**Kick-off memo: mist disinfection robot**

Our services division cleans hospitals and schools, and its technicians run and repair the machines themselves. It needs a self-driving robot that travels along corridors and sprays disinfectant mist into the air. We plan 400 a year.

- **Mist:** at least 2.2 litres an hour, fine enough to hang in the air and leave the floor dry. It leaves to all sides, 1.1 m or more above the floor, and fills a corridor 3.5 m wide.
- **Endurance:** it carries 16 kg of water-based, mildly oxidising disinfectant and drives at full mist for 4.5 hours on 24 V, drawing 185 W at most. It recharges within 6 hours.
- **Size:** at most 560 mm wide, 600 mm long and 1450 mm high, and 65 kg without liquid. It turns round in a space 750 mm wide.
- **Travel:** 0.7 m/s on the level. Filled, it climbs ramps of 7 degrees and crosses thresholds of 8 mm. It must never drive down a staircase.
- **Stopping:** after an emergency stop or a loss of power it must stand on that ramp, filled. Staff must still be able to wheel it away.
- **Public areas:** the base takes a push of 100 N from a foot or trolley. Passers-by must not be able to drain it. A leak must not reach the electrics.
- **Docking:** our docks are installed already. Two sprung pins press on the robot's rear, 75 and 117 mm above the floor and up to 25 mm off its centreline, and supply 8 A. An infrared beacon sits at 153 mm.
- **Repair:** our technicians exchange drives, battery and circuit boards with hand tools.

Processes and suppliers are open.

# The design

## What the ramp and the shift ask for

I plan for 55 kg dry, so 71 kg filled. A 7 degree ramp pulls with 71 x 9.81 x sin 7° = 85 N. Rolling drag of about 2 % adds 14 N, so climbing takes 99 N.

At 185 W, 4.5 hours need 833 Wh. A 24 V, 40 Ah lithium iron phosphate pack gives 0.85 x 25.6 x 40 = 870 Wh down to a 15 % reserve, or 4.7 hours.

## Making mist that doesn't wet the floor

| Option | Result |
|---|---|
| Spinning disc, drops near 50 µm | They fall at about 75 mm/s and reach the floor in under 20 s in damp air: wet floor |
| Compressed air and fine jets | The compressor shares the 185 W, and the jets can clog |
| Ultrasonic discs at 1.7 MHz | Drops of a few µm that hang for many minutes; chosen |

Four bought modules of 650 ml/h give 2.6 l/h for 4 x 28 = 112 W. They sit under a tray. A pump feeds it, and a standpipe holds the water 25 mm above its floor, about 30 mm over the discs. The lid is 81 mm above the water; the height of the fountains has to be measured against that. Fan and mast socket hang beside them.

The fan moves about 4 l/s (estimate, to be tested). A duct leads this air through the modules' cooling fins first. A baffle then sends it along the fountains, and a shield keeps splashes out of the mast. Four flat nozzles, each with a mouth of 7.4 x 29.4 mm, let it out at about 4.6 m/s.

## Where 16 litres go

In the base, 168 mm is free between bottom and upper plate. Sixteen litres would take 950 cm² of plan among battery, wheels and casters, with boards beside the liquid. I put the tank in a tower instead: about 508 cm² inside x 316 mm of liquid = 16 litres. The battery stays low, as a counterweight.

The tower's steel floor is sealed to the rim below it, and a slot in the shell lets leaks out. No liquid passes through the base. A float valve stops filling at 16 litres. The drain cock has no handle: a service key turns its sunken plug.

## Turning in 750 mm and keeping grip

With the drive axle 150 mm behind the middle, the front corners would sweep about 900 mm. With it in the middle, they sweep 650 mm. So two drive wheels stand midway, with a caster in each corner.

Fixed drive wheels would hang about 11 mm off the floor at the foot of a 7 degree ramp. Each wheel therefore slides 15 mm up and down on two hardened 12 mm posts. Two springs press it down with 77 N each. With 4.5 kg of wheel and carrier, a tyre bears 2 x 77 + 44 = 198 N. Climbing needs a friction of 99 / 396 = 0.25, or about 0.28 with the springs extended at the ramp's foot. Stronger springs would unload the casters of an empty robot.

The tyre stands 48 mm outboard of the posts: 198 N x 48 mm = 9.5 N m, shared by two ball bearings 57 mm long.

| Per wheel | Needed | Available |
|---|---|---|
| Climbing 7°, filled | 99 x 0.0825 / 2 = 4.1 N m | 5 rated, 10 peak |
| Standing on 7° | 85 x 0.0825 / 2 = 3.5 N m | 7, spring-applied brake |

Hub motors win over geared motors in line with the wheel, because only 82 mm lies between tyre and battery.

## Stopping, stairs and wheeling away

The brakes fall in when their current fails. A button on the tower's front lifts them while it is held, also with the stop pressed.

Two range sensors see the floor 0.40 m ahead of the front casters. From 0.8 m/s the robot stops in 0.8² / (2 x 1.5) + 0.08 = 0.29 m. Where they can't see the floor, and in reverse, it goes 0.3 m/s and stops in 0.3² / (2 x 1.5) + 0.015 = 0.045 m. A drop sensor in each corner then sees the floor 0.065 m beyond a trailing caster. Just after a reversal the casters still lead, which puts their wheels 2 x 25 = 50 mm farther out and leaves 15 mm. A turn on the spot, with the swivels 150 mm to the side and 240 mm from the middle, leaves one caster leading by 25 x 150 / 240 = 16 mm, and so 65 - 25 - 16 = 24 mm. The 45 mm from 0.3 m/s would overrun both. After either, and after switching on, an emergency stop or wheeling by hand, the controller must therefore hold the robot to a creep of 0.1 m/s for the first 0.3 m, a rule that the model's speed settings don't have yet. There it stops in 0.1² / (2 x 1.5) + 0.005 = 0.008 m. A caster that stands 1 degree off dead ahead needs 25 x ln(tan 89.5° / tan 5°) = 179 mm to swing within 10 degrees of trailing; whether 0.3 m is always enough has to be tested.

## Pieces at 400 a year

Skirt and tower shells are bent from sheet, which needs no mould. Moulds go to hollow shapes that sheet can't give.

| Pieces | Material | Process and its demand |
|---|---|---|
| Bottom and caster plates, battery tray, sills | mild steel S235, 4 and 6 mm | laser, tapped; flat |
| Upper plate | aluminium 5052-H32, 6 mm | laser, drilled, tapped |
| Standoffs, tower posts | aluminium 6061-T6 | bar, sawn or turned |
| Wheel carriers | aluminium 6061-T6 | milled from flat bar |
| Guide posts | hardened shaft steel | ends turned, flats milled |
| Skirt halves, tower shells | ABS, 4 and 3 mm | laser, hot bent; one bend direction |
| Deck; mist tray | ABS; PP | vacuum formed; 3° draft |
| Tank | HDPE, 3 mm | rotational moulding; mouth cut afterwards |
| Tower floor; lids, clamp, baffle, shield | stainless 304; 316 | laser, two of them bent |
| Tower rods | stainless 303 | hexagon bar, turned ends |
| Head, nozzles, air duct | ABS | injection moulding; draft or taper |
| Top lid; tower rims | PP; ABS | routed |
| Mast; its socket | PVC pipe; PP | sawn; turned |
| Gaskets; foot strip | EPDM sponge; EPDM | cut from sheet |
| Charging contacts | brass C260, nickel plated | laser, countersunk |

Bought: hub motors with brakes, linear bearings, casters, battery, driver, converters, computer, sensors, fan, pump, valves and atomizers.

## Wiring past the water

Motor cables leave the hollow axles in loops that follow the suspension. Computer, power, control and mist boards lie in the dry base. Two trunk cables and the release button's lead climb three corners of the tower, outside the tank. In the tower, potted distributors with sealed plugs supply atomizers, fan, pump and valve.

## Building and opening it

The chassis grows upward from the bottom plate: posts, drives, caster plates, upper plate. The tower is built aside on the deck and fixed with four M8 screws from below. The mist chamber follows, then shell, lid and mast. The battery rises from below, and the skirt halves close the base with eight side screws.

For service, the skirt halves bare fuses, power board, driver and lidar. The battery tray covers the slots that lead to the tower's screws, so the battery must come out before computer and control board can be reached.

## Check against the brief

| Target | Verdict |
|---|---|
| 2.2 l/h | 2.6 by the modules' rating; what leaves the nozzles is to be tested |
| Outlets at 1.1 m, to all sides | met: 1.30 m |
| Fine mist, dry floor, 3.5 m corridor | to be tested |
| 16 kg; 4.5 h; 24 V, 185 W | 16 kg met: 16 litres. 4.5 h met by calculation with a new pack: 4.7 h; missed once the pack has worn below 833 / 870 = 96 % of its new capacity, so a larger pack or a limit of wear for its exchange must be settled. 185 W on the level has no margin and includes an estimated 22 W for the drives, to be measured; it is missed on ramps and while speeding up, which take more |
| Recharge in 6 h | met by calculation: from the 15 % reserve 34 Ah / (8 - 1) A = 4.9 h, with 1 A for computer and sensors, which leaves 1.1 h for the taper |
| 560 x 600 x 1450 mm | met: 500 x 543 x 1306 over strip, switch and nozzles |
| 65 kg dry | met: 55 |
| Turning in 750 mm | met: 650 |
| 0.7 m/s on the level | met: 0.8, while both stair sensors see the floor |
| 7° ramp, filled | met in torque; grip on wet floors to be tested |
| 8 mm threshold | to be tested, taken on the run and at the creep of 0.1 m/s |
| Stairs | missed just after a reversal or a turn on the spot, with 45 mm against 15 or 24 mm, until the controller has the creep, which needs 8 mm; otherwise met by calculation: 0.29 m against 0.40 m, and 45 mm against 65 mm at 0.3 m/s; all to be tested there, and on dark and shiny floors |
| Standing on the ramp | met in torque: 2 x 7 / 0.0825 = 170 N against 85; grip to be tested |
| Wheeling away | met on the level, with a push of 14 N; up the ramp it takes 99 N with one hand on the button, which has to be tried and may call for a handle; with a dead battery, 24 V at the charging socket lifts the brakes |
| 100 N push on the base | to be tested |
| Draining, leaks | key only; leak path to be tested |
| Dock | met in position: contacts reach 37 mm each side, at 75 and 117 mm, and the receiver sits at 153 mm; a pin that lands on a screw head is to be tested |
| Disinfectant on plastics and seals | to be tested |
| Repair with hand tools | missed for battery, computer, control board and mist board, which also need a lifting stand that has still to be worked out; screwed throughout; reach to the axle caps behind the wheels to be tried |

Trade-offs, with the misses among them still open:

- On ramps the robot goes only 0.3 m/s. Question to the buyer: may it draw more than 185 W while it climbs, and while it speeds up (up to 71 x 1.5 x 0.8 = 85 W more)? If not, it must start more gently, and two atomizers must go off on ramps, which saves 56 W but halves the mist; whether that is enough has to be measured on a filled robot.
- An empty robot nods by some 5 degrees in an emergency stop (estimate). Its margin against tipping must be worked out from the centre of mass; if that is too small, the brakes must grip more softly.
- Changing an atomizer disc means lifting off the mist chamber. Changing the battery, and so also the computer, control board or mist board, needs a drained tank and a stand. This must be a lifting stand, cranked or pumped, so that nobody heaves 55 kg by hand; where it bears beside the hatch, and how it keeps the tall robot from tipping, have to be worked out.
- On a 7 degree ramp the water over the discs changes by 53 x tan 7° = 6.5 mm, so the output will vary.
- The nozzles are cemented on, so a broken one means a new head and mast.

The model that follows has no lifting stand, no creep and no saving of power on ramps or while speeding up. The first two hold up its release; the third waits for the buyer's answer.

design.py (build123d, millimetres) builds the pieces and their assembly, and ends with product, the parts list, where each made piece names the folder of its shop programs. Its other words: bodies: what moves as one, the first standing still; joins: how the copies of a body hold; joints: a tree, each at 0 in the pose drawn; holds_by: the pair that keeps a setting, or hand, or load; stops: copies that meet at the end of a range; rolls: how it runs on the floor; springs: their two ends; cables: drawn only; order: each copy with the way it comes from, and how far; show: about six seconds of the product at work; along: threaded on before the wire is fixed; in_place: wound, tied or threaded where it sits; carries: the load of its use; yearly: how many are made in a year; spec: the ratings, loads, sizes and flows of such a product; drives: what moves each axis; tools: tool points with their payload. Part 1 of 4:

FILE: design.py
"""Mist disinfection robot: a differential-drive base, a tower with tank and ultrasonic atomizer, a mast with four nozzles.

It travels toward +y. The face at -y is its rear, with the charging contacts.
"""
import math
from functools import cache

from build123d import *


UP = (Align.CENTER, Align.CENTER, Align.MIN)
DOWN = (Align.CENTER, Align.CENTER, Align.MAX)
CUT = Mode.SUBTRACT


def corners(x, y):
    return [(-x, -y), (x, -y), (-x, y), (x, y)]


# ---------------------------------------------------------------- threads and seals
PITCH = {3: 0.5, 4: 0.7, 6: 1.0, 8: 1.25}
TAP_DRILL = {3: 2.5, 4: 3.3, 6: 5.0, 8: 6.8}
CLEAR = {3: 3.4, 4: 4.5, 6: 6.6, 8: 9.0}
SINK = {3: 6.8, 4: 9.0}  # countersinks for ISO 10642
LEAD_IN = 0.5
DRILL_POINT = 118
SLIP = 0.2  # a side, where bent, printed or moulded pieces slide into each other
GASKET_T, GASKET_GAP, LIMITER_D = 3, 2, 5  # closed-cell EPDM sponge; the screws tighten on limiters that sit in its holes
SEAL_T, SEAL_GAP = 2, 1.7  # solid rubber washers, free and squeezed

# ---------------------------------------------------------------- base covers
BASE_W, BASE_D, BASE_R = 500, 530, 110
SKIRT_Z, SKIRT_H, SKIRT_T = 30, 184, 4
SKIRT_GAP = 0.5  # between the halves, at the sides
SEAM_H, SEAM_SQUEEZE = 7, 0.6
DECK_Z = SKIRT_Z + SKIRT_H + SEAM_H
DECK_H, DECK_BEVEL, DECK_EDGE, DECK_T, DECK_DRAFT = 63, 22, 8, 3, 3
DECK_TOP = DECK_Z + DECK_H
COLLAR_W, COLLAR_R, COLLAR_H, COLLAR_BLEND, COLLAR_EDGE, COLLAR_DRAFT = 264, 47, 66, 55, 6, 4
COLLAR_TOP = DECK_TOP + COLLAR_H
BUTTON_X, BUTTON_HOLE, STOP_TRAVEL = 204, 22.3, 4  # 22 mm control hole, IEC 60947-5-1
BLOCK_W, BLOCK_D, BLOCK_H, BLOCK_X = 25, 16, 20, 30
BLOCKS = corners(BLOCK_X, BASE_D / 2 - SKIRT_T - BLOCK_D / 2)
CLEAT_L, CLEAT_W, CLEAT_SCREW_Y, SIDE_SCREW_Y = 70, 20, 28, 14
CLEAT_X = BASE_W / 2 - SKIRT_T - CLEAT_W / 2
CLEAT_SCREWS = corners(CLEAT_X, CLEAT_SCREW_Y)

# Fittings of the skirt: x, and height above the floor
REAR_SONARS, SONAR_HOLE = [(-15, 178), (15, 178)], 19
FRONT_SONARS = [(-30, 75), (30, 75)]
DOCK_Z, DOCK_PITCH, DOCK_WINDOW, DOCK_SCREWS = 153, 13, (6, 13), 44
CONTACT_Z, CONTACT_W, CONTACT_H, CONTACT_T, CONTACT_R, CONTACT_PITCH = (75, 117), 74, 20, 3, 4, 25
CONTACT_SCREWS = [(k * CONTACT_PITCH, z) for z in CONTACT_Z for k in (-1, 0, 1)]
INSULATOR_W, INSULATOR_Z, INSULATOR_T = 80, (62, 166), 8
WAVE_T, LUG_T, NUT_H = 0.5, 0.8, 2.4  # a wave washer keeps each terminal tight as the plastics settle
ROCKER_AT, ROCKER_CUT = (104, 96), (22, 28)  # KCD4 cut-out
CHARGER_AT, CHARGER_HOLE = (65, 96), 12.2
LAN_AT, LAN_CUT, LAN_EAR = (-79, 109), (16, 14), 3  # RJ45
USB_AT, USB_CUT = (-79, 86), (16, 8)  # USB-A
PORT_SCREWS = 27
SCAN_SLOT_H, SCAN_SLOT_ANGLE, SCAN_WEB = 24, 60, 6  # the lidar's window runs so far round the front corners, with a web before each
SCAN_WEB_X = BASE_W / 2 - BASE_R - SCAN_WEB
CAMERA_WINDOW = (84, 38)  # rises from the middle of the lidar's window
EDGE_Z, EDGE_H, EDGE_T, EDGE_LEAD_HOLE = 46, 16, 6, 10  # the contact strip runs as far round as the lidar's window

# ---------------------------------------------------------------- chassis
BOTTOM_Z, BOTTOM_T, BOTTOM_INSET = 34, 4, 5
BOTTOM_TOP = BOTTOM_Z + BOTTOM_T
EDGE_BREAK = 0.3  # chamfer on the bottom plate's outline and openings, on both faces
UPPER_Z, UPPER_T, PLATE_INSET = 206, 6, 8
UPPER_TOP = UPPER_Z + UPPER_T
SILL_L, SILL_W, SILL_SCREW_Y, SILL_TOP = 206, 18, 94, BOTTOM_TOP + BOTTOM_T
SILL_SCREWS = corners(CLEAT_X, SILL_SCREW_Y)
SIDE_SCREW_Z = (SILL_TOP + CLEAT_W / 2, UPPER_Z - CLEAT_W / 2)
CASTER_X, CASTER_Y, CASTER_H, CASTER_D, CASTER_TRAIL, CASTER_BOLTS, CASTER_WELL = 150, 188, 100, 75, 25, 46, 132
CASTERS = corners(CASTER_X, CASTER_Y)
CASTER_PLATE_T, CASTER_PLATE_Y, PANEL_NOTCH = 6, 90, (236, 212)
CASTER_PLATE_TOP = CASTER_H + CASTER_PLATE_T
STANDOFFS, STANDOFF_AF = corners(205, 104) + corners(62, 200), 14
STUD_L, RELIEF_W, RELIEF_DEPTH = 15, 2.5, 0.8
TAPPED = {4: (12, 16), 6: (15, 20), 8: (18, 24)}  # thread size: depth of the thread, depth of the drilled hole
SHORT_TAPPED = (7, 9.5)  # M4 in the top rods
CABLE_HOLES, CABLE_HOLE = corners(125, 165)[:3] + [(128, 74)], 32
KEY_HOLE = 10  # lets a driver up to each post screw

# Drive wheels and suspension
TRACK, WHEEL_D, WHEEL_W, WELL_X, WELL_L = 400, 165, 45, 174, 164
AXLE_Z, AXLE_D, AXLE_FLAT, AXLE_END = WHEEL_D / 2, 16, 6.5, 72
DROOP, BUMP = 15, 15  # the foot and the crest of a 9 degree ramp take 14 each
GUIDE_X, GUIDE_Y, GUIDE_D, GUIDE_STUD = 152, 45, 12, 31
GUIDES = corners(GUIDE_X, GUIDE_Y)
GUIDE_PILOT, GUIDE_PILOT_L, PILOT_PLAY, GUIDE_FLATS = 9, 3.5, 0.04, (6, 6)  # the pilot stands in a reamed hole; a spanner holds the flats at the stud's tip
STOP_WASHER_D, STOP_WASHER_BORE, STOP_WASHER_T = 26, 11, 5  # stretched onto the post
CARRIER_W, CARRIER_L, CARRIER_H, CARRIER_CHANNEL, CAP_GAP = 32, 124, 50, 56, 2
BUSH_D, BUSH_L, BUSH_FLANGE, BUSH_FLANGE_T, BUSH_PCD = 21, 57, (32, 42), 6, 32  # flanged linear ball bearing LMK12LUU
BUSH_SCREWS, BUSH_COUNTERBORE = corners(BUSH_PCD / 2 / math.sqrt(2), BUSH_PCD / 2 / math.sqrt(2)), (8, 4.4)
BUSH_SEATS = {-GUIDE_Y: BUSH_D, GUIDE_Y: BUSH_D + 0.5}  # one bearing is located; the other floats until it is screwed down on its post
SPRING_Z = BOTTOM_TOP + STOP_WASHER_T + DROOP + BUSH_L
CARRIER_TOP = SPRING_Z - BUSH_FLANGE_T
CARRIER_Z = CARRIER_TOP - CARRIER_H
CAP_L, CAP_T, CAP_SCREWS = 52, 10, corners(8, 14)
SPRING_D, SPRING_WIRE, SPRING_COILS, SPRING_PRELOAD = 24, 2, 16, 80  # 0.96 N/mm, 77 N on each post: a tyre presses with 200 N, and with 173 N at a ramp's foot
M8_NUT_H, M8_WASHER_T, GUIDE_WASHER_T = 6.8, 1.6, 3
GUIDE_TOP = UPPER_Z - M8_NUT_H - M8_WASHER_T
SLEEVE_D, SLEEVE_BORE, SLEEVE_FLANGE_D, SLEEVE_FLANGE, SLEEVE_L = 18, 12.2, 26, 3.6, GUIDE_TOP - SPRING_Z - BUMP
SPRING_L = GUIDE_TOP - SLEEVE_FLANGE - SPRING_Z

# Battery and electronics
BATTERY, HATCH, HATCH_PLATE = (190, 160, 150), (194, 220), (230, 226)
HATCH_SCREWS = [(x, y) for y in (-90, 0, 90) for x in (-106, 106)]
STRAP_X, STRAP_W, STRAP_T, STRAP_FOOT, STRAP_SCREW_Y, PAD_L, PAD_T, PAD_GAP = 40, 25, 3, 107, 98, 140, 10, 7
STRAP_Y, STRAP_Z = BATTERY[1] / 2 + 1 + STRAP_T / 2, BATTERY[2] + PAD_GAP + STRAP_T / 2
LIDAR_Y, LIDAR_SCREWS, LIDAR_PLANE = 222, corners(20, 20), 40
BRACKET_W, BRACKET_H, BRACKET_T, BRACKET_LEG, BRACKET_FOOT, BRACKET_SCREWS = 56, 20, 2, 33, 52, corners(45, 18)
LIDAR_Z = CASTER_PLATE_TOP + BRACKET_H
DRIVER_Y, DRIVER_SCREWS = 141, corners(70, 34)
SPEAKER_Y, SPEAKER_SCREWS, SPEAKER_SLOTS = 150, corners(27, 27), [(-18, 28), (-9, 44), (0, 48), (9, 44), (18, 28)]
COMPUTER_SCREWS = corners(43, 29)  # Jetson Nano carrier, 86 x 58
IMU_AT, IMU_SCREWS = (0, 72), [(-21, 0), (21, 0)]
BOOST_AT, BOOST_SCREWS = (0, 145), corners(50, 28)
BUCK_AT, BUCK_SCREWS = (-185, -165), [(0, -28), (0, 28)]
ANTENNA_AT = (180, -165)
CAMERA, CAMERA_Y, CAMERA_SCREWS = (90, 25, 25), 248, [(-22.5, 0), (22.5, 0)]  # two M3 threads 45 apart, as on the RealSense D435
# A drop sensor in each corner looks slantwise at the floor, 60 outside its caster and 65 beyond that caster's contact
DROP_INSET, DROP_BEARING, DROP_SCREWS, DROP_HOLE = 14, 25, [(-13, 0), (13, 0)], 12
DROP_AT = Vector(BASE_W / 2 - BASE_R, BASE_D / 2 - BASE_R) + Vector(BASE_R - DROP_INSET, 0).rotate(Axis.Z, DROP_BEARING)
DROP_SENSORS = [Pos(x * DROP_AT.X, y * DROP_AT.Y) * Rot(0, 0, y * (90 + x * DROP_BEARING)) for x, y in corners(1, 1)]
# Two stair sensors look out through the lidar's window, and meet the floor 110 outside the front casters and 400 ahead of them
STAIR_AT, STAIR_TOE, STAIR_DIP, STAIR_LENS, STAIR_SCREWS = (168, 208), 15, 28, (10, 14), [(0, -17), (0, 17)]
STAIR_SENSORS = [Pos(x * STAIR_AT[0], STAIR_AT[1]) * Rot(0, 0, 90 - x * STAIR_TOE) for x in (-1, 1)]
MOTOR_CABLE_D, MOTOR_CABLE_X, CLAMP_Y, CLAMP_REACH, CLAMP_RISE = 6, 112, 114, 9, 4
CLAMPS = [(side * (MOTOR_CABLE_X - CLAMP_REACH), CLAMP_Y) for side in (-1, 1)]
BOARD_T, BOARD_R, BOARD_EDGE, BOARD_HOLE, BOARD_SPAN, SPACER_L = 1.6, 3, 5, 3.2, 110, 10
POWER_BOARD, POWER_Y = (180, 86), -143
POWER_SOCKETS = {"battery": (-62, 18), "switch": (-22, 26), "drive": (60, 18), "mist": (60, -22), "contacts": (-58, -16), "charger": (-58, -30), "logic": (-14, -32),
                 "stop": (10, -35), "link": (32, -35), "gauge": (-82, 18), "left brake": (82, 22), "right brake": (82, 10), "release": (82, -16)}
SWITCH_PITCH = 10  # Mini-Fit Sr plug of the main switch, which fits no other socket
CONTROL_BOARD, CONTROL_Y = (120, 90), -135
CONTROL_SOCKETS = {"supply": (-45, -38), "sonar 1": (-32, -38), "dock": (-17, -38), "sonar 2": (-2, -38), "link": (28, -38),
                   "sonar 3": (-42, 38), "sonar 4": (-27, 38), "imu": (-12, 38), "stair 1": (2, 38), "stair 2": (14, 38), "driver": (27, 38), "mist": (41, 38),
                   "drop 1": (-32, -7), "drop 2": (-18, -7), "drop 3": (-32, 15), "drop 4": (-18, 15), "button": (-52, -8), "edge": (-52, 14), "usb": (42, 0)}
MIST_BOARD, MIST_BOARD_AT = (150, 60), (140, 150)
MIST_SOCKETS = {"supply": (-58, 0), "bus": (58, -16), "heads": (-33, 23), "auxiliaries": (42, 23)}

# ---------------------------------------------------------------- tower
TOWER_W, TOWER_R, SHELL_T = 262, 45, 3
TOWER_Z, TOWER_SEAM, SEAM_GAP, TOWER_TOP = 357, 700, 1, 879
SHELL_JOINT = 0.4  # welded butt joint at the front
RIM_H, RIM_EDGE, RIM_SPIGOT, RIM_REBATE, RIM_STEP, RIM_INSET, FIT = 8, 6, 4, 2, 7, 15, 0.1
FOOT_T, FOOT_INSET = 10, 41
BAND_H, BAND_T = 30, 4
LAP_SCREW = (-50, 708)
BLANK_Z, BLANK_HOLE = 652, 12
GRILLE_X, GRILLE_Z, GRILLE_PITCH, GRILLE_COUNT, GRILLE_SLOT = 23, 747, (21.5, 6), (4, 9), (18.5, 3)
FILTER, FILTER_R, HOLDER_RIM, HOLDER_T, HOLDER_SLOT = (94, 60, 5), 4, 4, 6, 4
SIGHT_X, SIGHT_W, SIGHT_Z, PANE_LAP, PANE_T = -28, 12, (385, 694), 5, 2  # at the front, the level shows through the tank's wall
RELEASE_AT = (45, 810)  # at the front, under the hand that wheels the robot: the button that lifts the brakes while it is held
WEEP_X, WEEP = -60, (14, 4)  # at the front, it lets out what gathers on the tower's floor
TOP_T, TOP_EDGE = 5, 3
LID_SEAL_T, LID_SEAL_GAP = 2, 1.4
TOP_Z = TOWER_TOP - RIM_REBATE + LID_SEAL_GAP

# Tower frame and tank
RODS, ROD_AF = corners(100, 100), 12
POST_D, POST_SPIGOT = 22, 14
POST_SHOULDER = COLLAR_TOP - DECK_T
RISERS, TRUNK_D, RISER_HOLE = corners(108, 86)[:3], 6.5, 14  # where the two trunk cables and the release button's climb; their plugs pass the holes, and the grommets are split
RISER_WAYS, RISER_WAY = corners(107, 81)[:3], 18  # in the deck and the foot strip
FRAME_T, FLOOR_INSET, LID_INSET = 3, 9, 10
FLOOR_Z = TOWER_Z + RIM_H + RIM_SPIGOT
TANK_Z = FLOOR_Z + FRAME_T
TANK_W, TANK_DIAGONAL, TANK_H, TANK_CORNER, TANK_EDGE, TANK_T = 244, 266, 333, 25, 10, 3
MOUTH_INSET, WINDOW, WINDOW_Y, WINDOW_R = 19, (160, 122), 42, 42  # the tank's mouth; the opening in its gasket
TANK_SEAL_T, TANK_SEAL_GAP = 20, 13  # squeezed 35 %, and still 18 % on a tank that is 1 % short
TANK_LID_Z = TANK_Z + TANK_H + TANK_SEAL_GAP
TANK_LID_TOP = TANK_LID_Z + FRAME_T
GROMMET_WALL, GROMMET_LIP, HOSE_GRIP, PIPE_GRIP = 2, 1, 0.5, 1
FILLER_AT, FILLER_D, FILLER_WALL = (20, 83), 32, 2.4
FILLER_TOP = TOP_Z + TOP_T + GROMMET_LIP
PLUG_D, PLUG_H, PLUG_SHANK, PLUG_WALL, PLUG_GRIP = 40, 12, 12, 4, 0.8
TANK_FLOAT_AT, SENDER_L = (-50, 55), 330
BOXES = {"heads": ((-111, -8), 4), "auxiliaries": ((111, 0), 5)}  # place and sockets; they lie along y, beside the tray
BOX_PITCH, BOX_W, BOX_H, BOX_EAR, BOX_SOCKET_H = 16, 20, 16, 5, 8

# Fill valve and drain. No liquid passes through the base, and the tank has no open outlet: it breathes through the tray's standpipe
UNION_D, UNION_PITCH, UNION_HOLE, UNION_BORE, UNION_FLANGE, UNION_NUT_H = 20, 1.5, 20.5, 9.5, (32, 3), 10
FILL_LEVEL = 691  # 16 litres, where the float shuts the filler; the tank holds 16.9 to its lid, so the tray's 0.5 can come back
FILL_THREAD, FILL_BORE, FILL_SEAT, FILL_HINGE, FILL_SWING, FILL_FLOAT = 18, 12, 18, (14, -21), 25, (30, 50, 25)  # the float: across, long, and from the seat
ADAPTER_AF, ADAPTER_H, ADAPTER_SOCKET = 36, 16, 22
FILL_Z, ADAPTER_Z = TANK_LID_Z - SEAL_GAP, TANK_LID_TOP + SEAL_GAP
FILLER_Z = ADAPTER_Z + ADAPTER_H
COCK_AT, COCK_HOLE = (36, 400), 34  # in the tower's front, as seen from there
COCK_SHANK, COCK_FLANGE, COCK_H, COCK_KEY, SPOUT_Z, SPOUT_L, SPOUT_D, SPOUT_THREAD = 25, 9, 40, 6, 23, 38, 16, 12
ELBOW_NUT_H, ELBOW_THREAD, ELBOW_BACK, PICKUP_GAP, CAP_WALL = 14, 8, 22, 4, 3

# Mist chamber. Its lid stands 81 above the water, so the fountains rise freely; the fan and the mast's socket hang beside them
LID_Z, LID_NOTCH_W, LID_NOTCH_Y = 862, 168, (-96, 64)
LID_TOP = LID_Z + FRAME_T
TRAY, TRAY_Y, TRAY_DEPTH, TRAY_R, TRAY_EDGE, TRAY_LIP, TRAY_T, TRAY_DRAFT = (206, 120), -15, 104, 18, 6, 4, 2.5, 3
TRAY_FLANGE, TRAY_FLANGE_R, TRAY_RING_W = (240, 154), 16, 12
TRAY_TOP = LID_Z - GASKET_GAP
TRAY_FLOOR = TRAY_TOP - TRAY_DEPTH
TRAY_FLOOR_T = 2.6  # the floor meets the tool first, and stays thickest
TRAY_UNDER = TRAY_FLOOR - TRAY_FLOOR_T
TRAY_SCREWS = corners(85, 71) + corners(30, 71) + corners(114, 27)
MIST_Y, MIST_PITCH, DISC_D, MIST_STRIP = -43, 44, 20, (176, 40)
MIST_X = [(k - 1.5) * MIST_PITCH for k in range(4)]
MIST_SCREWS, BONDED_T = [(-14, -14), (14, 14)], 1
LIMITER_HOLE, TRAY_LIMITER, ATOMIZER_LIMITER = LIMITER_D + SLIP, GASKET_GAP + TRAY_T, 2 * GASKET_GAP + TRAY_T  # they pass through the tray, so no screw loads the plastic
STANDPIPE_AT, VALVE_AT, TRAY_FLOAT_AT, FITTING_HOLE = (-52, 10), (-6, 18), (68, 10), 12.2
LEVEL = 25  # the standpipe's rim above the tray's floor: 30 over the discs
PIPE_D, PIPE_BORE, PIPE_TAIL_D, PIPE_FLANGE, PIPE_THREAD, PIPE_TAIL = 12, 7, 10, (20, 3), 13, 46
PUMP_AT, PUMP_SCREWS, INLET_AT = (64, 72), [(24, -18), (24, 18)], (64, 30)
HOSE_D, HOSE_BORE, HOSE_BEND, BARB_THREAD, BARB_RISE, BARB = 7, 4, 15, 8, 6.5, (7, 20)
FAN_AT, FAN_W, FAN_H, FAN_BORE, FAN_SCREWS = (-69, 4), 60, 25, 56, corners(25, 25)  # 60 mm fan, M3 holes 50 x 50
THIN_T = 1.5
BAFFLE_X, BAFFLE_FLANGE, BAFFLE_H, BAFFLE_Y = -36.5, 12.5, 46, (-26, 38)
BAFFLE_SCREWS = [(FAN_AT[0] + x, FAN_AT[1] + y) for x, y in FAN_SCREWS if x > 0]
SHIELD_X, SHIELD_Y, SHIELD_FENCE, SHIELD_WING, SHIELD_SLOPE = (-33, 40), (-31, 29), 9.5, 11, 40
DUCT_W, DUCT_H, DUCT_T, DUCT_R, DUCT_DRAFT, DUCT_GAP, DUCT_FOOT, DUCT_SCREW_Y = 182, 64, 2.5, 4, 1, 1, (9, 14), -56
DUCT_BACK = LID_INSET - TOWER_W / 2
DUCT_SCREWS = [(side * (DUCT_W + DUCT_FOOT[0]) / 2, DUCT_SCREW_Y) for side in (-1, 1)]

# ---------------------------------------------------------------- mast and head
MAST_D, MAST_WALL = 63, 3  # metric pipe, ISO 161
MAST_LEAD, MAST_LEAD_ANGLE = 3, 20  # leads the foot into the O-rings
SOCKET_D, SOCKET_BORE, SOCKET_FLOOR, SOCKET_PROUD, THROAT, SOCKET_PCD, SOCKET_HOLE = 72, 63.5, 12, 4, 50, 61, 8
SOCKET_DROP, SOCKET_FLANGE, FLANGE_PCD = 32, (92, 8), 82  # it hangs through the chamber's lid by a flange
FLANGE_Z = LID_TOP + GASKET_GAP
SOCKET_Z = FLANGE_Z - SOCKET_DROP
SOCKET_H = TOP_Z + TOP_T + SOCKET_PROUD - SOCKET_Z
SOCKET_SCREWS, FLANGE_SCREWS = (corners(pcd / 2 / math.sqrt(2), pcd / 2 / math.sqrt(2)) for pcd in (SOCKET_PCD, FLANGE_PCD))
RING_CORD, RING_GROOVE, RING_Z = 2, (66.5, 2.65), (22, 46)  # O-rings 63 x 2, squeezed 12.5 % and fitted with silicone grease
HEAD_Z, HEAD_D, HEAD_H, HEAD_EDGE, HEAD_T, HEAD_LAP, HEAD_TURN = 1204, 68, 58, 6, 3, 20, 8
HEAD_DRAFT = 0.6
MAST_Z = SOCKET_Z + SOCKET_FLOOR
MAST_L = HEAD_Z + HEAD_LAP - MAST_Z
NOZZLE_RISE, NOZZLE_FOCUS, NOZZLE_SEAT, NOZZLE_L, NOZZLE_T = 24, 26, 42, 132, 1.8
NOZZLE_ROOT, NOZZLE_TIP = (18, 40, 5), (11, 33, 3.5)  # thickness, width, corner radius
NOZZLE_LAP, SPIGOT_T, CEMENT_GAP = 12, 1.6, 0.05  # each nozzle is cemented over a spigot
SPIGOT_OPEN, PASSAGE_R = 4, 1.5  # the spigot's cheeks end in a land, this far above the nozzle's underside; the corners of its passage
STUB_L = 20

# Middle lines of the bent strips
STRAP_PATH = [(-STRAP_FOOT, STRAP_T / 2), (-STRAP_Y, STRAP_T / 2), (-STRAP_Y, STRAP_Z), (STRAP_Y, STRAP_Z), (STRAP_Y, STRAP_T / 2), (STRAP_FOOT, STRAP_T / 2)]
BRACKET_PATH = [(-BRACKET_FOOT, BRACKET_T / 2), (-BRACKET_LEG, BRACKET_T / 2), (-BRACKET_LEG, BRACKET_H - BRACKET_T / 2),
                (BRACKET_LEG, BRACKET_H - BRACKET_T / 2), (BRACKET_LEG, BRACKET_T / 2), (BRACKET_FOOT, BRACKET_T / 2)]
BAFFLE_PATH = [(BAFFLE_X - BAFFLE_FLANGE, -THIN_T / 2), (BAFFLE_X, -THIN_T / 2), (BAFFLE_X, -BAFFLE_H)]
WING = Vector(SHIELD_WING, 0).rotate(Axis.Z, SHIELD_SLOPE)
SHIELD_PATH = [(SHIELD_Y[0], SHIELD_FENCE), (SHIELD_Y[0], -THIN_T / 2), (SHIELD_Y[1], -THIN_T / 2), (SHIELD_Y[1] + WING.X, -THIN_T / 2 - WING.Y)]


# ================================================================ shared features
def about(centre, points):
    return [(centre[0] + x, centre[1] + y) for x, y in points]


def placed(places, points):
    """In plan: the points of a unit, at each of its places."""
    return [(p.X, p.Y) for p in ((place * Pos(point)).position for place in places for point in points)]


def board_screws(size):
    """At the corners, and halfway along a long board."""
    x, y = size[0] / 2 - BOARD_EDGE, size[1] / 2 - BOARD_EDGE
    return corners(x, y) + ([(0, -y), (0, y)] if 2 * x > BOARD_SPAN else [])


def base_outline(inset=0, mode=Mode.ADD):
    return RectangleRounded(BASE_W - 2 * inset, BASE_D - 2 * inset, BASE_R - inset, mode=mode)


def tower_outline(inset=0, mode=Mode.ADD):
    return RectangleRounded(TOWER_W - 2 * inset, TOWER_W - 2 * inset, TOWER_R - inset, mode=mode)


def holes(points, d):
    with Locations(*points):
        Circle(d / 2, mode=CUT)


def plate(sketch, thickness):
    with BuildPart() as part:
        extrude(sketch, amount=thickness)
    return part.part


def turned(profile):
    """A piece about z, from its half section (r, z)."""
    with BuildPart() as part:
        with BuildSketch(Plane.XZ):
            Polygon(*profile, align=None)
        revolve(axis=Axis.Z)
    return part.part


def ring(outside, bore, height):
    with BuildPart() as part:
        Cylinder(outside / 2, height, align=UP)
        Cylinder(bore / 2, height, align=UP, mode=CUT)
    return part.part


def blind_hole(d, depth):
    """A drilled hole with its point, down from z = 0."""
    point = d / 2 / math.tan(math.radians(DRILL_POINT / 2))
    return turned([(0, 0), (d / 2, 0), (d / 2, -depth), (0, -depth - point)])


@cache
def tapped_hole(d, depths=None):
    """A blind thread with its lead-in and its tap drill, down from z = 0."""
    thread, depth = depths or TAPPED[d]
    with BuildPart() as hole:
        add(blind_hole(TAP_DRILL[d], depth))
        Cylinder(d / 2, thread, align=DOWN)
        Cone(d / 2, d / 2 + LEAD_IN, LEAD_IN, align=DOWN)
    return hole.part


def stud_profile(d, length):
    """A threaded end with its relief and chamfer, up from a shoulder at z = 0."""
    r, root = d / 2, d / 2 - RELIEF_DEPTH
    return [(root, 0), (root, RELIEF_W), (r, RELIEF_W), (r, length - RELIEF_DEPTH), (root, length), (0, length)]


def bent_section(path, t):
    """The section of a strip along a middle line, bent with an inner radius of one thickness."""
    line = [Vector(*p) for p in path]
    ways = [(b - a).normalized() for a, b in zip(line, line[1:])]
    sides = {1: [], -1: []}
    for point, a, b in zip(line, ways[:1] + ways, ways + ways[-1:]):
        mitre = (a + b).rotate(Axis.Z, 90) * (t / 2 / (1 + a.dot(b)))
        for side in sides:
            sides[side].append((point + mitre * side, a.cross(b).Z * side))
    outline = sides[-1] + sides[1][::-1]
    with BuildSketch() as section:
        Polygon(*[point for point, _ in outline], align=None)
        for point, turn in outline:
            if abs(turn) > 0.01:
                fillet(section.vertices().sort_by_distance(point)[0], t if turn > 0 else 2 * t)
    return section.sketch


# ================================================================ chassis
BOTTOM_TAPS = {4: about((0, SPEAKER_Y), SPEAKER_SCREWS) + HATCH_SCREWS, 3: placed(DROP_SENSORS, DROP_SCREWS)}
HATCH_TAPS, SILL_TAPS = {4: corners(STRAP_X, STRAP_SCREW_Y)}, {4: [(0, -SILL_SCREW_Y), (0, SILL_SCREW_Y)]}
CASTER_TAPS = [p for x in (-CASTER_X, CASTER_X) for p in about((x, CASTER_Y), corners(CASTER_BOLTS / 2, CASTER_BOLTS / 2))]
FRONT_TAPS = {6: CASTER_TAPS, 4: about((0, DRIVER_Y), DRIVER_SCREWS) + about((0, LIDAR_Y), BRACKET_SCREWS), 3: CLAMPS}
REAR_TAPS = {6: CASTER_TAPS, 3: about((0, -POWER_Y), board_screws(POWER_BOARD))}
UPPER_FEET = COMPUTER_SCREWS + about((0, CONTROL_Y), board_screws(CONTROL_BOARD)) + about(MIST_BOARD_AT, board_screws(MIST_BOARD))
UPPER_TAPS = {3: UPPER_FEET + about(IMU_AT, IMU_SCREWS) + placed(STAIR_SENSORS, STAIR_SCREWS), 4: about(BOOST_AT, BOOST_SCREWS) + about(BUCK_AT, BUCK_SCREWS)}
UPPER_DRILLS = {CLEAR[4]: CLEAT_SCREWS, CLEAR[3]: about((0, CAMERA_Y), CAMERA_SCREWS)}


def make_bottom_plate():
    """The battery leaves downward through the hatch, each wheel sideways through its open well."""
    with BuildSketch() as flat:
        base_outline(BOTTOM_INSET)
        with GridLocations(2 * WELL_X + BASE_R, 0, 2, 1):
            RectangleRounded(BASE_R, WELL_L, 6, mode=CUT)
        fillet([v for v in flat.vertices() if abs(v.X) > CLEAT_X and abs(v.Y) < SILL_SCREW_Y], 3)
        RectangleRounded(*HATCH, 4, mode=CUT)
        holes(CASTERS, CASTER_WELL)
        for y, length in SPEAKER_SLOTS:
            with Locations((0, SPEAKER_Y + y)):
                SlotOverall(length, BOTTOM_T, mode=CUT)
        holes(STANDOFFS, CLEAR[6])
        holes(GUIDES, GUIDE_PILOT)
        holes(SILL_SCREWS, CLEAR[4])
        with GridLocations(0, RODS[-1][1] - RODS[0][1], 1, 2):
            RectangleRounded(RODS[-1][0] - RODS[0][0] + KEY_HOLE, KEY_HOLE, 4, mode=CUT)
        holes(placed(DROP_SENSORS, [(0, 0)]), DROP_HOLE)
        for d, points in BOTTOM_TAPS.items():
            holes(points, d)
    return plate(flat.sketch, BOTTOM_T)


def make_battery_tray():
    with BuildSketch() as flat:
        RectangleRounded(*HATCH_PLATE, 8)
        holes(HATCH_SCREWS, CLEAR[4])
        holes(HATCH_TAPS[4], 4)
    return plate(flat.sketch, BOTTOM_T)


def make_wheel_sill():
    """Closes a wheel well, and carries the lower skirt cleat."""
    with BuildSketch() as flat:
        RectangleRounded(SILL_W, SILL_L, 3)
        holes([(0, -CLEAT_SCREW_Y), (0, CLEAT_SCREW_Y)], CLEAR[4])
        holes(SILL_TAPS[4], 4)
    return plate(flat.sketch, BOTTOM_T)


def make_skirt_cleat():
    """Hangs under the upper plate or stands on a sill; both skirt halves are screwed to its face at +x."""
    with BuildPart() as part:
        Box(CLEAT_W, CLEAT_L, CLEAT_W, align=DOWN)
        with GridLocations(0, 2 * CLEAT_SCREW_Y, 1, 2):
            add(tapped_hole(4), mode=CUT)
        with Locations(*[Pos(CLEAT_W / 2, y, -CLEAT_W / 2) * Rot(0, 90, 0) for y in (-SIDE_SCREW_Y, SIDE_SCREW_Y)]):
            add(tapped_hole(4), mode=CUT)
    return part.part


def caster_plate(taps, notch):
    with BuildSketch() as flat:
        base_outline(PLATE_INSET)
        with Locations((0, CASTER_PLATE_Y - BASE_D / 2)):
            Rectangle(BASE_W, BASE_D, mode=CUT)
        fillet(flat.vertices().group_by(Axis.Y)[0], 5)
        if notch:
            with Locations((0, notch[1] + BASE_R / 2)):
                RectangleRounded(notch[0], BASE_R, 4, mode=CUT)
        holes([p for p in STANDOFFS if p[1] > 0], CLEAR[6])
        holes([p for p in RODS if p[1] > 0], KEY_HOLE)
        for d, points in taps.items():
            holes(points, d)
    return plate(flat.sketch, CASTER_PLATE_T)


def make_front_caster_plate():
    return caster_plate(FRONT_TAPS, None)


def make_rear_caster_plate():
    """Notched for the switch, sockets and contacts of the rear skirt."""
    return caster_plate(REAR_TAPS, PANEL_NOTCH)


def make_upper_plate():
    with BuildSketch() as flat:
        base_outline(PLATE_INSET)
        holes(STANDOFFS, CLEAR[6])
        holes(GUIDES + RODS, CLEAR[8])
        holes(CABLE_HOLES, CABLE_HOLE)
        for d, points in [*UPPER_TAPS.items(), *UPPER_DRILLS.items()]:
            holes(points, d)
    return plate(flat.sketch, UPPER_T)


def pillar(across_flats, length, top, depths, stud):
    """Hexagon bar, tapped at the top; below, an M6 stud or an M6 hole."""
    with BuildPart() as part:
        with BuildSketch():
            RegularPolygon(across_flats / 2, 6, major_radius=False)
        extrude(amount=length)
        with Locations((0, 0, length)):
            add(tapped_hole(top, depths), mode=CUT)
        with Locations(Rot(180, 0, 0)):
            if stud:
                add(turned([(0, 0), *stud_profile(6, STUD_L)]))
            else:
                add(tapped_hole(6), mode=CUT)
    return part.part


# across flats, length, thread at the top and its depths, stud below
PILLARS = {"lower_standoff": (STANDOFF_AF, CASTER_H - BOTTOM_TOP, 6, TAPPED[6], False), "upper_standoff": (STANDOFF_AF, UPPER_Z - CASTER_PLATE_TOP, 6, TAPPED[6], True),
           "tank_rod": (ROD_AF, TANK_LID_Z - TANK_Z, 6, TAPPED[6], True), "chamber_rod": (ROD_AF, LID_Z - TANK_LID_TOP, 6, TAPPED[6], True),
           "top_rod": (ROD_AF, TOP_Z - LID_TOP, 4, SHORT_TAPPED, True)}


def make_lower_standoff():
    return pillar(*PILLARS["lower_standoff"])


def make_upper_standoff():
    return pillar(*PILLARS["upper_standoff"])


def make_guide_post():
    """Hardened and ground shaft; z = 0 is the shoulder that it stands on."""
    r, pilot, length = GUIDE_D / 2, (GUIDE_PILOT - PILOT_PLAY) / 2, GUIDE_TOP - BOTTOM_TOP
    with BuildPart() as part:
        add(turned([(0, -GUIDE_PILOT_L), (pilot - LEAD_IN, -GUIDE_PILOT_L), (pilot, LEAD_IN - GUIDE_PILOT_L), (pilot, 0), (r, 0), (r, length - LEAD_IN), (r - LEAD_IN, length),
                    *about((0, length), stud_profile(8, GUIDE_STUD))]))
        with Locations(Pos(0, 0, -GUIDE_PILOT_L) * Rot(180, 0, 0)):
            add(tapped_hole(6), mode=CUT)
        with Locations((0, 0, length + GUIDE_STUD)):
            with GridLocations(0, GUIDE_FLATS[0] + GUIDE_D, 1, 2):
                Box(GUIDE_D, GUIDE_D, GUIDE_FLATS[1], align=DOWN, mode=CUT)
    return part.part


def make_stop_washer():
    return ring(STOP_WASHER_D, STOP_WASHER_BORE, STOP_WASHER_T)


def make_wheel_carrier():
    """Slides on two posts. The channel opens the axle's bore, so that the cap bears on the axle's flat."""
    axle = AXLE_Z - CARRIER_Z
    seat = axle + AXLE_FLAT - CAP_GAP
    with BuildPart() as part:
        Box(CARRIER_W, CARRIER_L, CARRIER_H, align=UP)
        with BuildSketch(Plane.YZ):
            with Locations((0, axle)):
                Circle(AXLE_D / 2)
        extrude(amount=CARRIER_W / 2, both=True, mode=CUT)
        with Locations(Pos(CARRIER_W / 2, 0, axle) * Rot(0, 90, 0)):
            Cone(AXLE_D / 2, AXLE_D / 2 + LEAD_IN, LEAD_IN, align=DOWN, mode=CUT)
        with Locations((0, 0, seat)):
            Box(CARRIER_W, CARRIER_CHANNEL, CARRIER_H, align=UP, mode=CUT)
            with Locations(*CAP_SCREWS):
                add(tapped_hole(6), mode=CUT)
        for y, d in BUSH_SEATS.items():
            with Locations((0, y, CARRIER_H)):
                CounterSinkHole(d / 2, d / 2 + LEAD_IN, counter_sink_angle=90)
                with Locations(*BUSH_SCREWS):
                    add(tapped_hole(4), mode=CUT)
    return part.part


def make_axle_cap():
    with BuildSketch() as flat:
        RectangleRounded(CARRIER_W + 4, CAP_L, 4)
        holes(CAP_SCREWS, CLEAR[6])
    return plate(flat.sketch, CAP_T)


def make_spring_sleeve():
    """Seats and guides the spring; its end stops the carrier's upward travel. z = 0 is the top of its flange."""
    r, bore, flange = SLEEVE_D / 2, SLEEVE_BORE / 2, SLEEVE_FLANGE_D / 2
    return turned([(bore + LEAD_IN, -SLEEVE_L), (r - LEAD_IN, -SLEEVE_L), (r, LEAD_IN - SLEEVE_L), (r, -SLEEVE_FLANGE), (flange, -SLEEVE_FLANGE), (flange, 0), (bore, 0), (bore, LEAD_IN - SLEEVE_L)])


def make_wheel_spring():
    return ring(SPRING_D, SPRING_D - 2 * SPRING_WIRE, SPRING_L)


def make_battery_strap():
    with BuildPart() as part:
        extrude(Plane.YZ * bent_section(STRAP_PATH, STRAP_T), amount=STRAP_W / 2, both=True)
        with Locations((0, -STRAP_SCREW_Y, STRAP_T), (0, STRAP_SCREW_Y, STRAP_T)):
            Hole(CLEAR[4] / 2)
    return part.part


def make_battery_pad():
    with BuildSketch() as flat:
        RectangleRounded(STRAP_W, PAD_L, 2)
    return plate(flat.sketch, PAD_T)


def make_lidar_bracket():
    with BuildPart() as part:
        extrude(Plane.XZ * bent_section(BRACKET_PATH, BRACKET_T), amount=BRACKET_W / 2, both=True)
        with Locations(*BRACKET_SCREWS):
            Hole(CLEAR[4] / 2)
        with Locations(*LIDAR_SCREWS):
            Hole(CLEAR[3] / 2)
    return part.part


def bare_board(size):
    with BuildSketch() as flat:
        RectangleRounded(*size, BOARD_R)
        holes(board_screws(size), BOARD_HOLE)
    return plate(flat.sketch, BOARD_T)


def make_power_board():
    return bare_board(POWER_BOARD)


def make_control_board():
    return bare_board(CONTROL_BOARD)


def make_mist_board():
    return bare_board(MIST_BOARD)


# ================================================================ base covers
def dock_windows(mode=Mode.ADD):
    with Locations((-DOCK_PITCH / 2, DOCK_Z), (DOCK_PITCH / 2, DOCK_Z)):
        SlotOverall(DOCK_WINDOW[1], DOCK_WINDOW[0], rotation=90, mode=mode)


PORT_SCREW_AT = [(x + side * PORT_SCREWS / 2, z + ear) for (x, z), ear in ((LAN_AT, LAN_EAR), (USB_AT, 0)) for side in (-1, 1)]


def rear_openings():
    with BuildSketch() as openings:
        for points, d in ((REAR_SONARS, SONAR_HOLE), (CONTACT_SCREWS + PORT_SCREW_AT, CLEAR[3]), ([CHARGER_AT], CHARGER_HOLE)):
            with Locations(*points):
                Circle(d / 2)
        for at, size in ((ROCKER_AT, ROCKER_CUT), (LAN_AT, LAN_CUT), (USB_AT, USB_CUT)):
            with Locations(at):
                RectangleRounded(*size, 0.5)
        dock_windows()
    return openings.sketch


def front_openings():
    with BuildSketch() as openings:
        with Locations(*FRONT_SONARS):
            Circle(SONAR_HOLE / 2)
        with Locations((0, EDGE_Z)):
            Circle(EDGE_LEAD_HOLE / 2)
        with Locations((0, LIDAR_Z + LIDAR_PLANE)):
            RectangleRounded(*CAMERA_WINDOW, 4, align=(Align.CENTER, Align.MIN))
    return openings.sketch


def skirt_half(openings):
    """One half of the skirt, on the side of -y; z is the height above the floor."""
    with BuildPart() as part:
        with BuildSketch(Plane.XY.offset(SKIRT_Z)):
            base_outline()
            base_outline(SKIRT_T, CUT)
        extrude(amount=SKIRT_H)
        split(bisect_by=Plane.XZ.offset(SKIRT_GAP / 2), keep=Keep.TOP)
        extrude(Plane.XZ.offset(BASE_D / 2) * openings, amount=-SKIRT_T, mode=CUT)
        with Locations(*[Pos(side * BASE_W / 2, -SIDE_SCREW_Y, z) * Rot(0, side * 90, 0) for side in (-1, 1) for z in SIDE_SCREW_Z]):
            CounterSinkHole(CLEAR[4] / 2, SINK[4] / 2, 2 * SKIRT_T, counter_sink_angle=90)
    return part.part


def make_rear_skirt():
    return skirt_half(rear_openings())


def front_sector():
    """In plan, on the side of -y: the front and its corners, as far round as the lidar's window."""
    centre = Vector(BASE_W / 2 - BASE_R, BASE_R - BASE_D / 2)
    end = centre + Vector(0, -2 * BASE_R).rotate(Axis.Z, SCAN_SLOT_ANGLE)
    return [(-centre.X, centre.Y), (-end.X, end.Y), (-end.X, -BASE_D), (end.X, -BASE_D), (end.X, end.Y), (centre.X, centre.Y)]


def make_front_skirt():
    with BuildPart() as part:
        add(skirt_half(front_openings()))
        with BuildSketch(Plane.XY.offset(LIDAR_Z + LIDAR_PLANE)):
            Polygon(*front_sector(), align=None)
            with Locations((-SCAN_WEB_X, 0), (SCAN_WEB_X, 0)):
                Rectangle(SCAN_WEB, 2 * BASE_D, mode=CUT)
        extrude(amount=SCAN_SLOT_H / 2, both=True, mode=CUT)
    return part.part


def make_skirt_block():
    """Cemented into a skirt half, whose middle it rests on the bottom plate."""
    with BuildPart() as part:
        Box(BLOCK_W, BLOCK_D, BLOCK_H, align=UP)
    return part.part


def make_charging_contact():
    with BuildPart() as part:
        with BuildSketch():
            RectangleRounded(CONTACT_W, CONTACT_H, CONTACT_R)
        extrude(amount=CONTACT_T)
        with Locations((0, 0, CONTACT_T)):
            with GridLocations(CONTACT_PITCH, 0, 3, 1):
                CounterSinkHole(CLEAR[3] / 2, SINK[3] / 2, counter_sink_angle=90)
    return part.part


INSULATOR_PILOTS, PILOT_D = [(-DOCK_SCREWS / 2, DOCK_Z), (DOCK_SCREWS / 2, DOCK_Z)], 2.3


def make_contact_insulator():
    with BuildSketch() as flat:
        with Locations((0, sum(INSULATOR_Z) / 2)):
            RectangleRounded(INSULATOR_W, INSULATOR_Z[1] - INSULATOR_Z[0], 5)
        holes(CONTACT_SCREWS, CLEAR[3])
        holes(INSULATOR_PILOTS, PILOT_D)
        dock_windows(CUT)
    return plate(flat.sketch, INSULATOR_T)


@cache
def deck_form(wall):
    """The deck as a solid, drawn in by wall: bevelled rim, flat top, and the collar that sweeps up to the tower."""
    top = DECK_H - wall
    with BuildPart() as form:
        with BuildSketch():
            base_outline(wall)
        extrude(amount=top, taper=DECK_DRAFT)
        chamfer(form.edges().group_by(Axis.Z)[-1], DECK_BEVEL - wall * (2 - math.sqrt(2)))
        fillet([e for e in form.edges() if e.bounding_box().min.Z > 1], DECK_EDGE - wall)
        with BuildSketch(Plane.XY.offset(top)):
            RectangleRounded(COLLAR_W - 2 * wall, COLLAR_W - 2 * wall, COLLAR_R - wall)
        extrude(amount=COLLAR_H, taper=COLLAR_DRAFT)
        fillet(form.faces().filter_by(Plane.XY).sort_by(Axis.Z)[1].inner_wires()[0].edges(), COLLAR_BLEND + wall)
        fillet(form.edges().group_by(Axis.Z)[-1], COLLAR_EDGE - wall)
    return form.part


DECK_HOLES = {BUTTON_HOLE: [(-BUTTON_X, 0), (BUTTON_X, 0)], POST_SPIGOT + 0.5: RODS, RISER_WAY: RISER_WAYS}


def make_deck():
    with BuildPart() as part:
        add(deck_form(0))
        add(deck_form(DECK_T), mode=CUT)
        for d, points in DECK_HOLES.items():
            with Locations(*points):
                Hole(d / 2)
    return part.part


# ================================================================ tower
def make_tower_post():
    """The deck lies on its shoulder, the tower's floor on its end."""
    shoulder, top = POST_SHOULDER - UPPER_TOP, FLOOR_Z - UPPER_TOP
    with BuildPart() as part:
        add(turned([(0, 0), (POST_D / 2 - LEAD_IN, 0), (POST_D / 2, LEAD_IN), (POST_D / 2, shoulder), (POST_SPIGOT / 2, shoulder),
                    (POST_SPIGOT / 2, top - LEAD_IN), (POST_SPIGOT / 2 - LEAD_IN, top), (0, top)]))
        with Locations((0, 0, top)):
            add(tapped_hole(6), mode=CUT)
        with Locations(Rot(180, 0, 0)):
            add(tapped_hole(8), mode=CUT)
    return part.part


def make_foot_strip():
    with BuildSketch() as flat:
        tower_outline(RIM_STEP + 2 * FIT)
        RectangleRounded(TOWER_W - 2 * FOOT_INSET, TOWER_W - 2 * FOOT_INSET, 20, mode=CUT)
        holes(RODS, POST_SPIGOT + 0.5)
        holes(RISER_WAYS, RISER_WAY)
    return plate(flat.sketch, FOOT_T)


def make_tower_rim():
    """Rounds off each end of the tower. Its spigot is cemented into the shell; its rebate takes the top lid or the foot strip."""
    with BuildPart() as part:
        with BuildSketch():
            tower_outline()
        extrude(amount=RIM_H)
        fillet(part.edges().group_by(Axis.Z)[-1], RIM_EDGE)
        with BuildSketch():
            tower_outline(SHELL_T + FIT)
        extrude(amount=-RIM_SPIGOT)
        with BuildSketch(Plane.XY.offset(RIM_H)):
            tower_outline(RIM_STEP)
        extrude(amount=-RIM_REBATE, mode=CUT)
        with BuildSketch():
            tower_outline(RIM_INSET)
        extrude(amount=RIM_H, both=True, mode=CUT)
    return part.part


def wrap(inset, t, z0, z1, rear, front=None):
    """A sheet bent round the tower's outline and closed at the front; z is the height above the floor."""
    with BuildPart() as part:
        with BuildSketch(Plane.XY.offset(z0)):
            tower_outline(inset)
            tower_outline(inset + t, CUT)
            with Locations((0, TOWER_W / 2)):
                Rectangle(SHELL_JOINT, TOWER_R, mode=CUT)
        extrude(amount=z1 - z0)
        for turn, openings in ((0, rear), (180, front)):
            if openings:
                extrude(Rot(0, 0, turn) * (Plane.XZ.offset(TOWER_W / 2) * openings), amount=-inset - t, mode=CUT)
    return part.part


def one_hole(at, d):
    with BuildSketch() as hole:
        with Locations(at):
            Circle(d / 2)
    return hole.sketch


def grille():
    with BuildSketch() as openings:
        with Locations((GRILLE_X, GRILLE_Z)):
            with GridLocations(*GRILLE_PITCH, *GRILLE_COUNT):
                SlotOverall(*GRILLE_SLOT)
            with Locations((0, GRILLE_PITCH[1] * (GRILLE_COUNT[1] + 1) / 2)):
                SlotOverall(*GRILLE_SLOT)
        with Locations(LAP_SCREW):
            Circle(CLEAR[4] / 2)
    return openings.sketch


def pane_outline(more=0):
    with BuildSketch() as flat:
        with Locations((SIGHT_X, sum(SIGHT_Z) / 2)):
            RectangleRounded(SIGHT_W + 2 * (PANE_LAP + more), SIGHT_Z[1] - SIGHT_Z[0] + 2 * (PANE_LAP + more), 3)
    return flat.sketch


def sight_and_weep():
    with BuildSketch() as openings:
        with Locations((SIGHT_X, sum(SIGHT_Z) / 2)):
            SlotOverall(SIGHT_Z[1] - SIGHT_Z[0], SIGHT_W, rotation=90)
        with Locations((WEEP_X, FLOOR_Z + WEEP[1] / 2)):
            SlotOverall(*WEEP)
    return openings.sketch

def wraps():
    """Inset, thickness, lower and upper edge, rear and front openings of the tower's three bent sheets."""
    return {"lower_shell": (0, SHELL_T, TOWER_Z + RIM_H, TOWER_SEAM, one_hole((0, BLANK_Z), BLANK_HOLE), sight_and_weep() + one_hole(COCK_AT, COCK_HOLE)),
            "upper_shell": (0, SHELL_T, TOWER_SEAM + SEAM_GAP, TOWER_TOP - RIM_H, grille(), one_hole(LAP_SCREW, CLEAR[4]) + one_hole(RELEASE_AT, BUTTON_HOLE)),
            "lap_band": (SHELL_T + SLIP, BAND_T, TOWER_SEAM - BAND_H / 2, TOWER_SEAM + BAND_H / 2, one_hole(LAP_SCREW, 5), one_hole(LAP_SCREW, 5) + pane_outline(1))}


def make_lower_shell():
    return wrap(*wraps()["lower_shell"])


def make_upper_shell():
    return wrap(*wraps()["upper_shell"])


def make_lap_band():
    return wrap(*wraps()["lap_band"])


def make_sight_pane():
    return plate(pane_outline(), PANE_T)


FILTER_AT = (GRILLE_X, GRILLE_Z + GRILLE_PITCH[1] / 2)


def filter_outline(more=0, mode=Mode.ADD):
    return RectangleRounded(FILTER[0] + 2 * more, FILTER[1] + 2 * more, FILTER_R, mode=mode)


def make_air_filter():
    with BuildSketch() as flat:
        filter_outline()
    return plate(flat.sketch, FILTER[2])


def make_filter_holder():
    """Cemented behind the grille; it pinches the rim of the soft filter, which is changed through its window."""
    with BuildPart() as part:
        with BuildSketch():
            filter_outline(HOLDER_RIM)
            filter_outline(-HOLDER_RIM, CUT)
        extrude(amount=HOLDER_T)
        with BuildSketch(Plane.XY.offset(HOLDER_T)):
            filter_outline()
        extrude(amount=-HOLDER_SLOT, mode=CUT)
    return part.part


def grommet_hole(bore):
    return bore + 2 * GROMMET_WALL


TOP_HOLES = {grommet_hole(SOCKET_D): [(0, 0)], grommet_hole(FILLER_D): [FILLER_AT]}


def make_top_lid():
    with BuildPart() as part:
        with BuildSketch():
            tower_outline(RIM_STEP + 2 * FIT)
        extrude(amount=TOP_T)
        fillet(part.edges().group_by(Axis.Z)[-1], TOP_EDGE)
        for d, points in TOP_HOLES.items():
            with Locations(*points):
                Hole(d / 2)
        with Locations(*[(x, y, TOP_T) for x, y in RODS]):
            CounterSinkHole(CLEAR[4] / 2, SINK[4] / 2, counter_sink_angle=90)
    return part.part


def make_lid_gasket():
    with BuildSketch() as flat:
        tower_outline(RIM_STEP + 2 * FIT)
        tower_outline(RIM_INSET, CUT)
    return plate(flat.sketch, LID_SEAL_T)


# ================================================================ tower frame, tank and mist chamber
def make_tower_floor():
    """Sealed to the rim with silicone, so that a leak leaves by the weep slot and not through the base."""
    with BuildSketch() as flat:
        tower_outline(FLOOR_INSET)
        holes(RODS, CLEAR[6])
        holes(RISERS, RISER_HOLE)
    return plate(flat.sketch, FRAME_T)


def make_tank_rod():
    return pillar(*PILLARS["tank_rod"])


def make_chamber_rod():
    return pillar(*PILLARS["chamber_rod"])


def make_top_rod():
    return pillar(*PILLARS["top_rod"])


def tank_outline(inset):
    """Eight-sided, so that rods and harness pass its corners."""
    with BuildSketch() as plan:
        Rectangle(TANK_W - 2 * inset, TANK_W - 2 * inset)
        Rectangle(TANK_DIAGONAL - 2 * inset, TANK_DIAGONAL - 2 * inset, rotation=45, mode=Mode.INTERSECT)
        fillet(plan.vertices(), TANK_CORNER - inset)
    return plan.sketch


def tank_form(wall):
    with BuildPart() as form:
        extrude(Pos(0, 0, wall) * tank_outline(wall), amount=TANK_H - 2 * wall)
        fillet(form.edges().group_by(Axis.Z)[0] + form.edges().group_by(Axis.Z)[-1], TANK_EDGE - wall)
    return form.part


def make_tank():
    """Only a narrow rim is left of its top, which the walls hold stiff against the gasket."""
    with BuildPart() as part:
        add(tank_form(0))
        add(tank_form(TANK_T), mode=CUT)
        extrude(Pos(0, 0, TANK_H) * tank_outline(MOUTH_INSET), amount=-TANK_T, mode=CUT)
        with Locations(Pos(-COCK_AT[0], TANK_W / 2, COCK_AT[1] - TANK_Z) * Rot(-90, 0, 0)):
            Hole(UNION_HOLE / 2, 2 * TANK_T)
    return part.part


def make_tank_gasket():
    """Lines the lid, and so shuts its screw holes too."""
    with BuildSketch() as flat:
        add(tank_outline(TANK_EDGE))
        with Locations((0, WINDOW_Y)):
            RectangleRounded(*WINDOW, WINDOW_R, mode=CUT)
    return plate(flat.sketch, TANK_SEAL_T)


def box_screws(sockets):
    return [(side * ((sockets + 1.5) * BOX_PITCH / 2 + BOX_EAR), 0) for side in (-1, 1)]


BOX_PLACES = {name: Pos(at) * Rot(0, 0, 90) for name, (at, _) in BOXES.items()}
TANK_LID_TAPS = {3: about(PUMP_AT, PUMP_SCREWS) + [p for name, (_, sockets) in BOXES.items() for p in placed([BOX_PLACES[name]], box_screws(sockets))] + DUCT_SCREWS}
LID_TAPS = {3: about(FAN_AT, FAN_SCREWS), 6: [INLET_AT]}
RING_TAPS = {3: TRAY_SCREWS}


def make_tank_lid():
    with BuildSketch() as flat:
        tower_outline(LID_INSET)
        holes(RODS, CLEAR[6])
        holes(RISERS, RISER_HOLE)
        holes([PUMP_AT], grommet_hole(HOSE_D))
        holes([STANDPIPE_AT, VALVE_AT], grommet_hole(PIPE_TAIL_D))
        holes([FILLER_AT], UNION_HOLE)
        holes([TANK_FLOAT_AT], FITTING_HOLE)
        holes(TANK_LID_TAPS[3], 3)
    return plate(flat.sketch, FRAME_T)


def make_chamber_lid():
    """The front notch lets the air up to the fan, and passes filler, feed hose and release button; the rear one passes the filter's holder."""
    with BuildSketch() as flat:
        tower_outline(LID_INSET)
        with Locations(*[(0, y + math.copysign(TOWER_R, y)) for y in LID_NOTCH_Y]):
            RectangleRounded(LID_NOTCH_W, 2 * TOWER_R, 8, mode=CUT)
        holes(RODS, CLEAR[6])
        holes([(0, 0)], SOCKET_D + 2 * LEAD_IN)
        holes(FLANGE_SCREWS, CLEAR[3])
        holes([FAN_AT], FAN_BORE)
        holes(about((0, TRAY_Y), TRAY_SCREWS), CLEAR[3])
        for d, points in LID_TAPS.items():
            holes(points, d)
    return plate(flat.sketch, FRAME_T)


def tray_form(wall, floor, flange=TRAY_FLANGE):
    """The tray's hollow, grown by wall and floor and hanging from a slab; z = 0 is the flange's sealing face."""
    with BuildPart() as form:
        with BuildSketch(Plane.XY.offset(-wall)):
            RectangleRounded(*flange, TRAY_FLANGE_R)
        extrude(amount=TRAY_EDGE)
        with BuildSketch(Plane.XY.offset(-wall)):
            RectangleRounded(TRAY[0] + 2 * wall, TRAY[1] + 2 * wall, TRAY_R + wall)
        extrude(amount=wall - TRAY_DEPTH - floor, taper=TRAY_DRAFT)
        fillet(form.edges().group_by(Axis.Z)[0], TRAY_EDGE + wall)
        fillet(form.faces().filter_by(Plane.XY).sort_by(Axis.Z)[1].inner_wires()[0].edges(), TRAY_LIP - wall)
    return form.part


STRIP_SCREWS = [p for x in MIST_X for p in about((x, 0), MIST_SCREWS)]
TRAY_HOLES = {DISC_D: [(x, MIST_Y - TRAY_Y) for x in MIST_X], LIMITER_HOLE: about((0, MIST_Y - TRAY_Y), STRIP_SCREWS),
              FITTING_HOLE: about((0, -TRAY_Y), [STANDPIPE_AT, VALVE_AT, TRAY_FLOAT_AT])}


def make_mist_tray():
    with BuildPart() as part:
        add(tray_form(TRAY_T, TRAY_FLOOR_T))
        add(tray_form(0, 0), mode=CUT)
        for d, points in [*TRAY_HOLES.items(), (LIMITER_HOLE, TRAY_SCREWS)]:
            with Locations(*points):
                Hole(d / 2)
    return part.part


def flange_ring(hole, thickness):
    with BuildSketch() as flat:
        RectangleRounded(*TRAY_FLANGE, TRAY_FLANGE_R)
        RectangleRounded(TRAY_FLANGE[0] - 2 * TRAY_RING_W, TRAY_FLANGE[1] - 2 * TRAY_RING_W, TRAY_R + 4, mode=CUT)
        holes(TRAY_SCREWS, hole)
    return plate(flat.sketch, thickness)


def make_tray_ring():
    return flange_ring(3, FRAME_T)


def make_tray_gasket():
    return flange_ring(LIMITER_D, GASKET_T)


def disc_strip(hole, thickness):
    with BuildSketch() as flat:
        RectangleRounded(*MIST_STRIP, 6)
        holes([(x, 0) for x in MIST_X], DISC_D)
        holes(STRIP_SCREWS, hole)
    return plate(flat.sketch, thickness)


def make_atomizer_clamp():
    return disc_strip(CLEAR[3], FRAME_T)


def make_atomizer_gasket():
    """One lies on each side of the tray's floor; with the bonded washers they keep the screw holes dry."""
    return disc_strip(LIMITER_D, GASKET_T)


def make_fan_gasket():
    with BuildSketch() as flat:
        RectangleRounded(FAN_W + 2, FAN_W + 2, 5)
        holes([(0, 0)], FAN_BORE)
        holes(FAN_SCREWS, LIMITER_D)
    return plate(flat.sketch, GASKET_T)


def make_socket_gasket():
    with BuildSketch() as flat:
        Circle(SOCKET_FLANGE[0] / 2)
        holes([(0, 0)], SOCKET_D)
        holes(FLANGE_SCREWS, LIMITER_D)
    return plate(flat.sketch, GASKET_T)
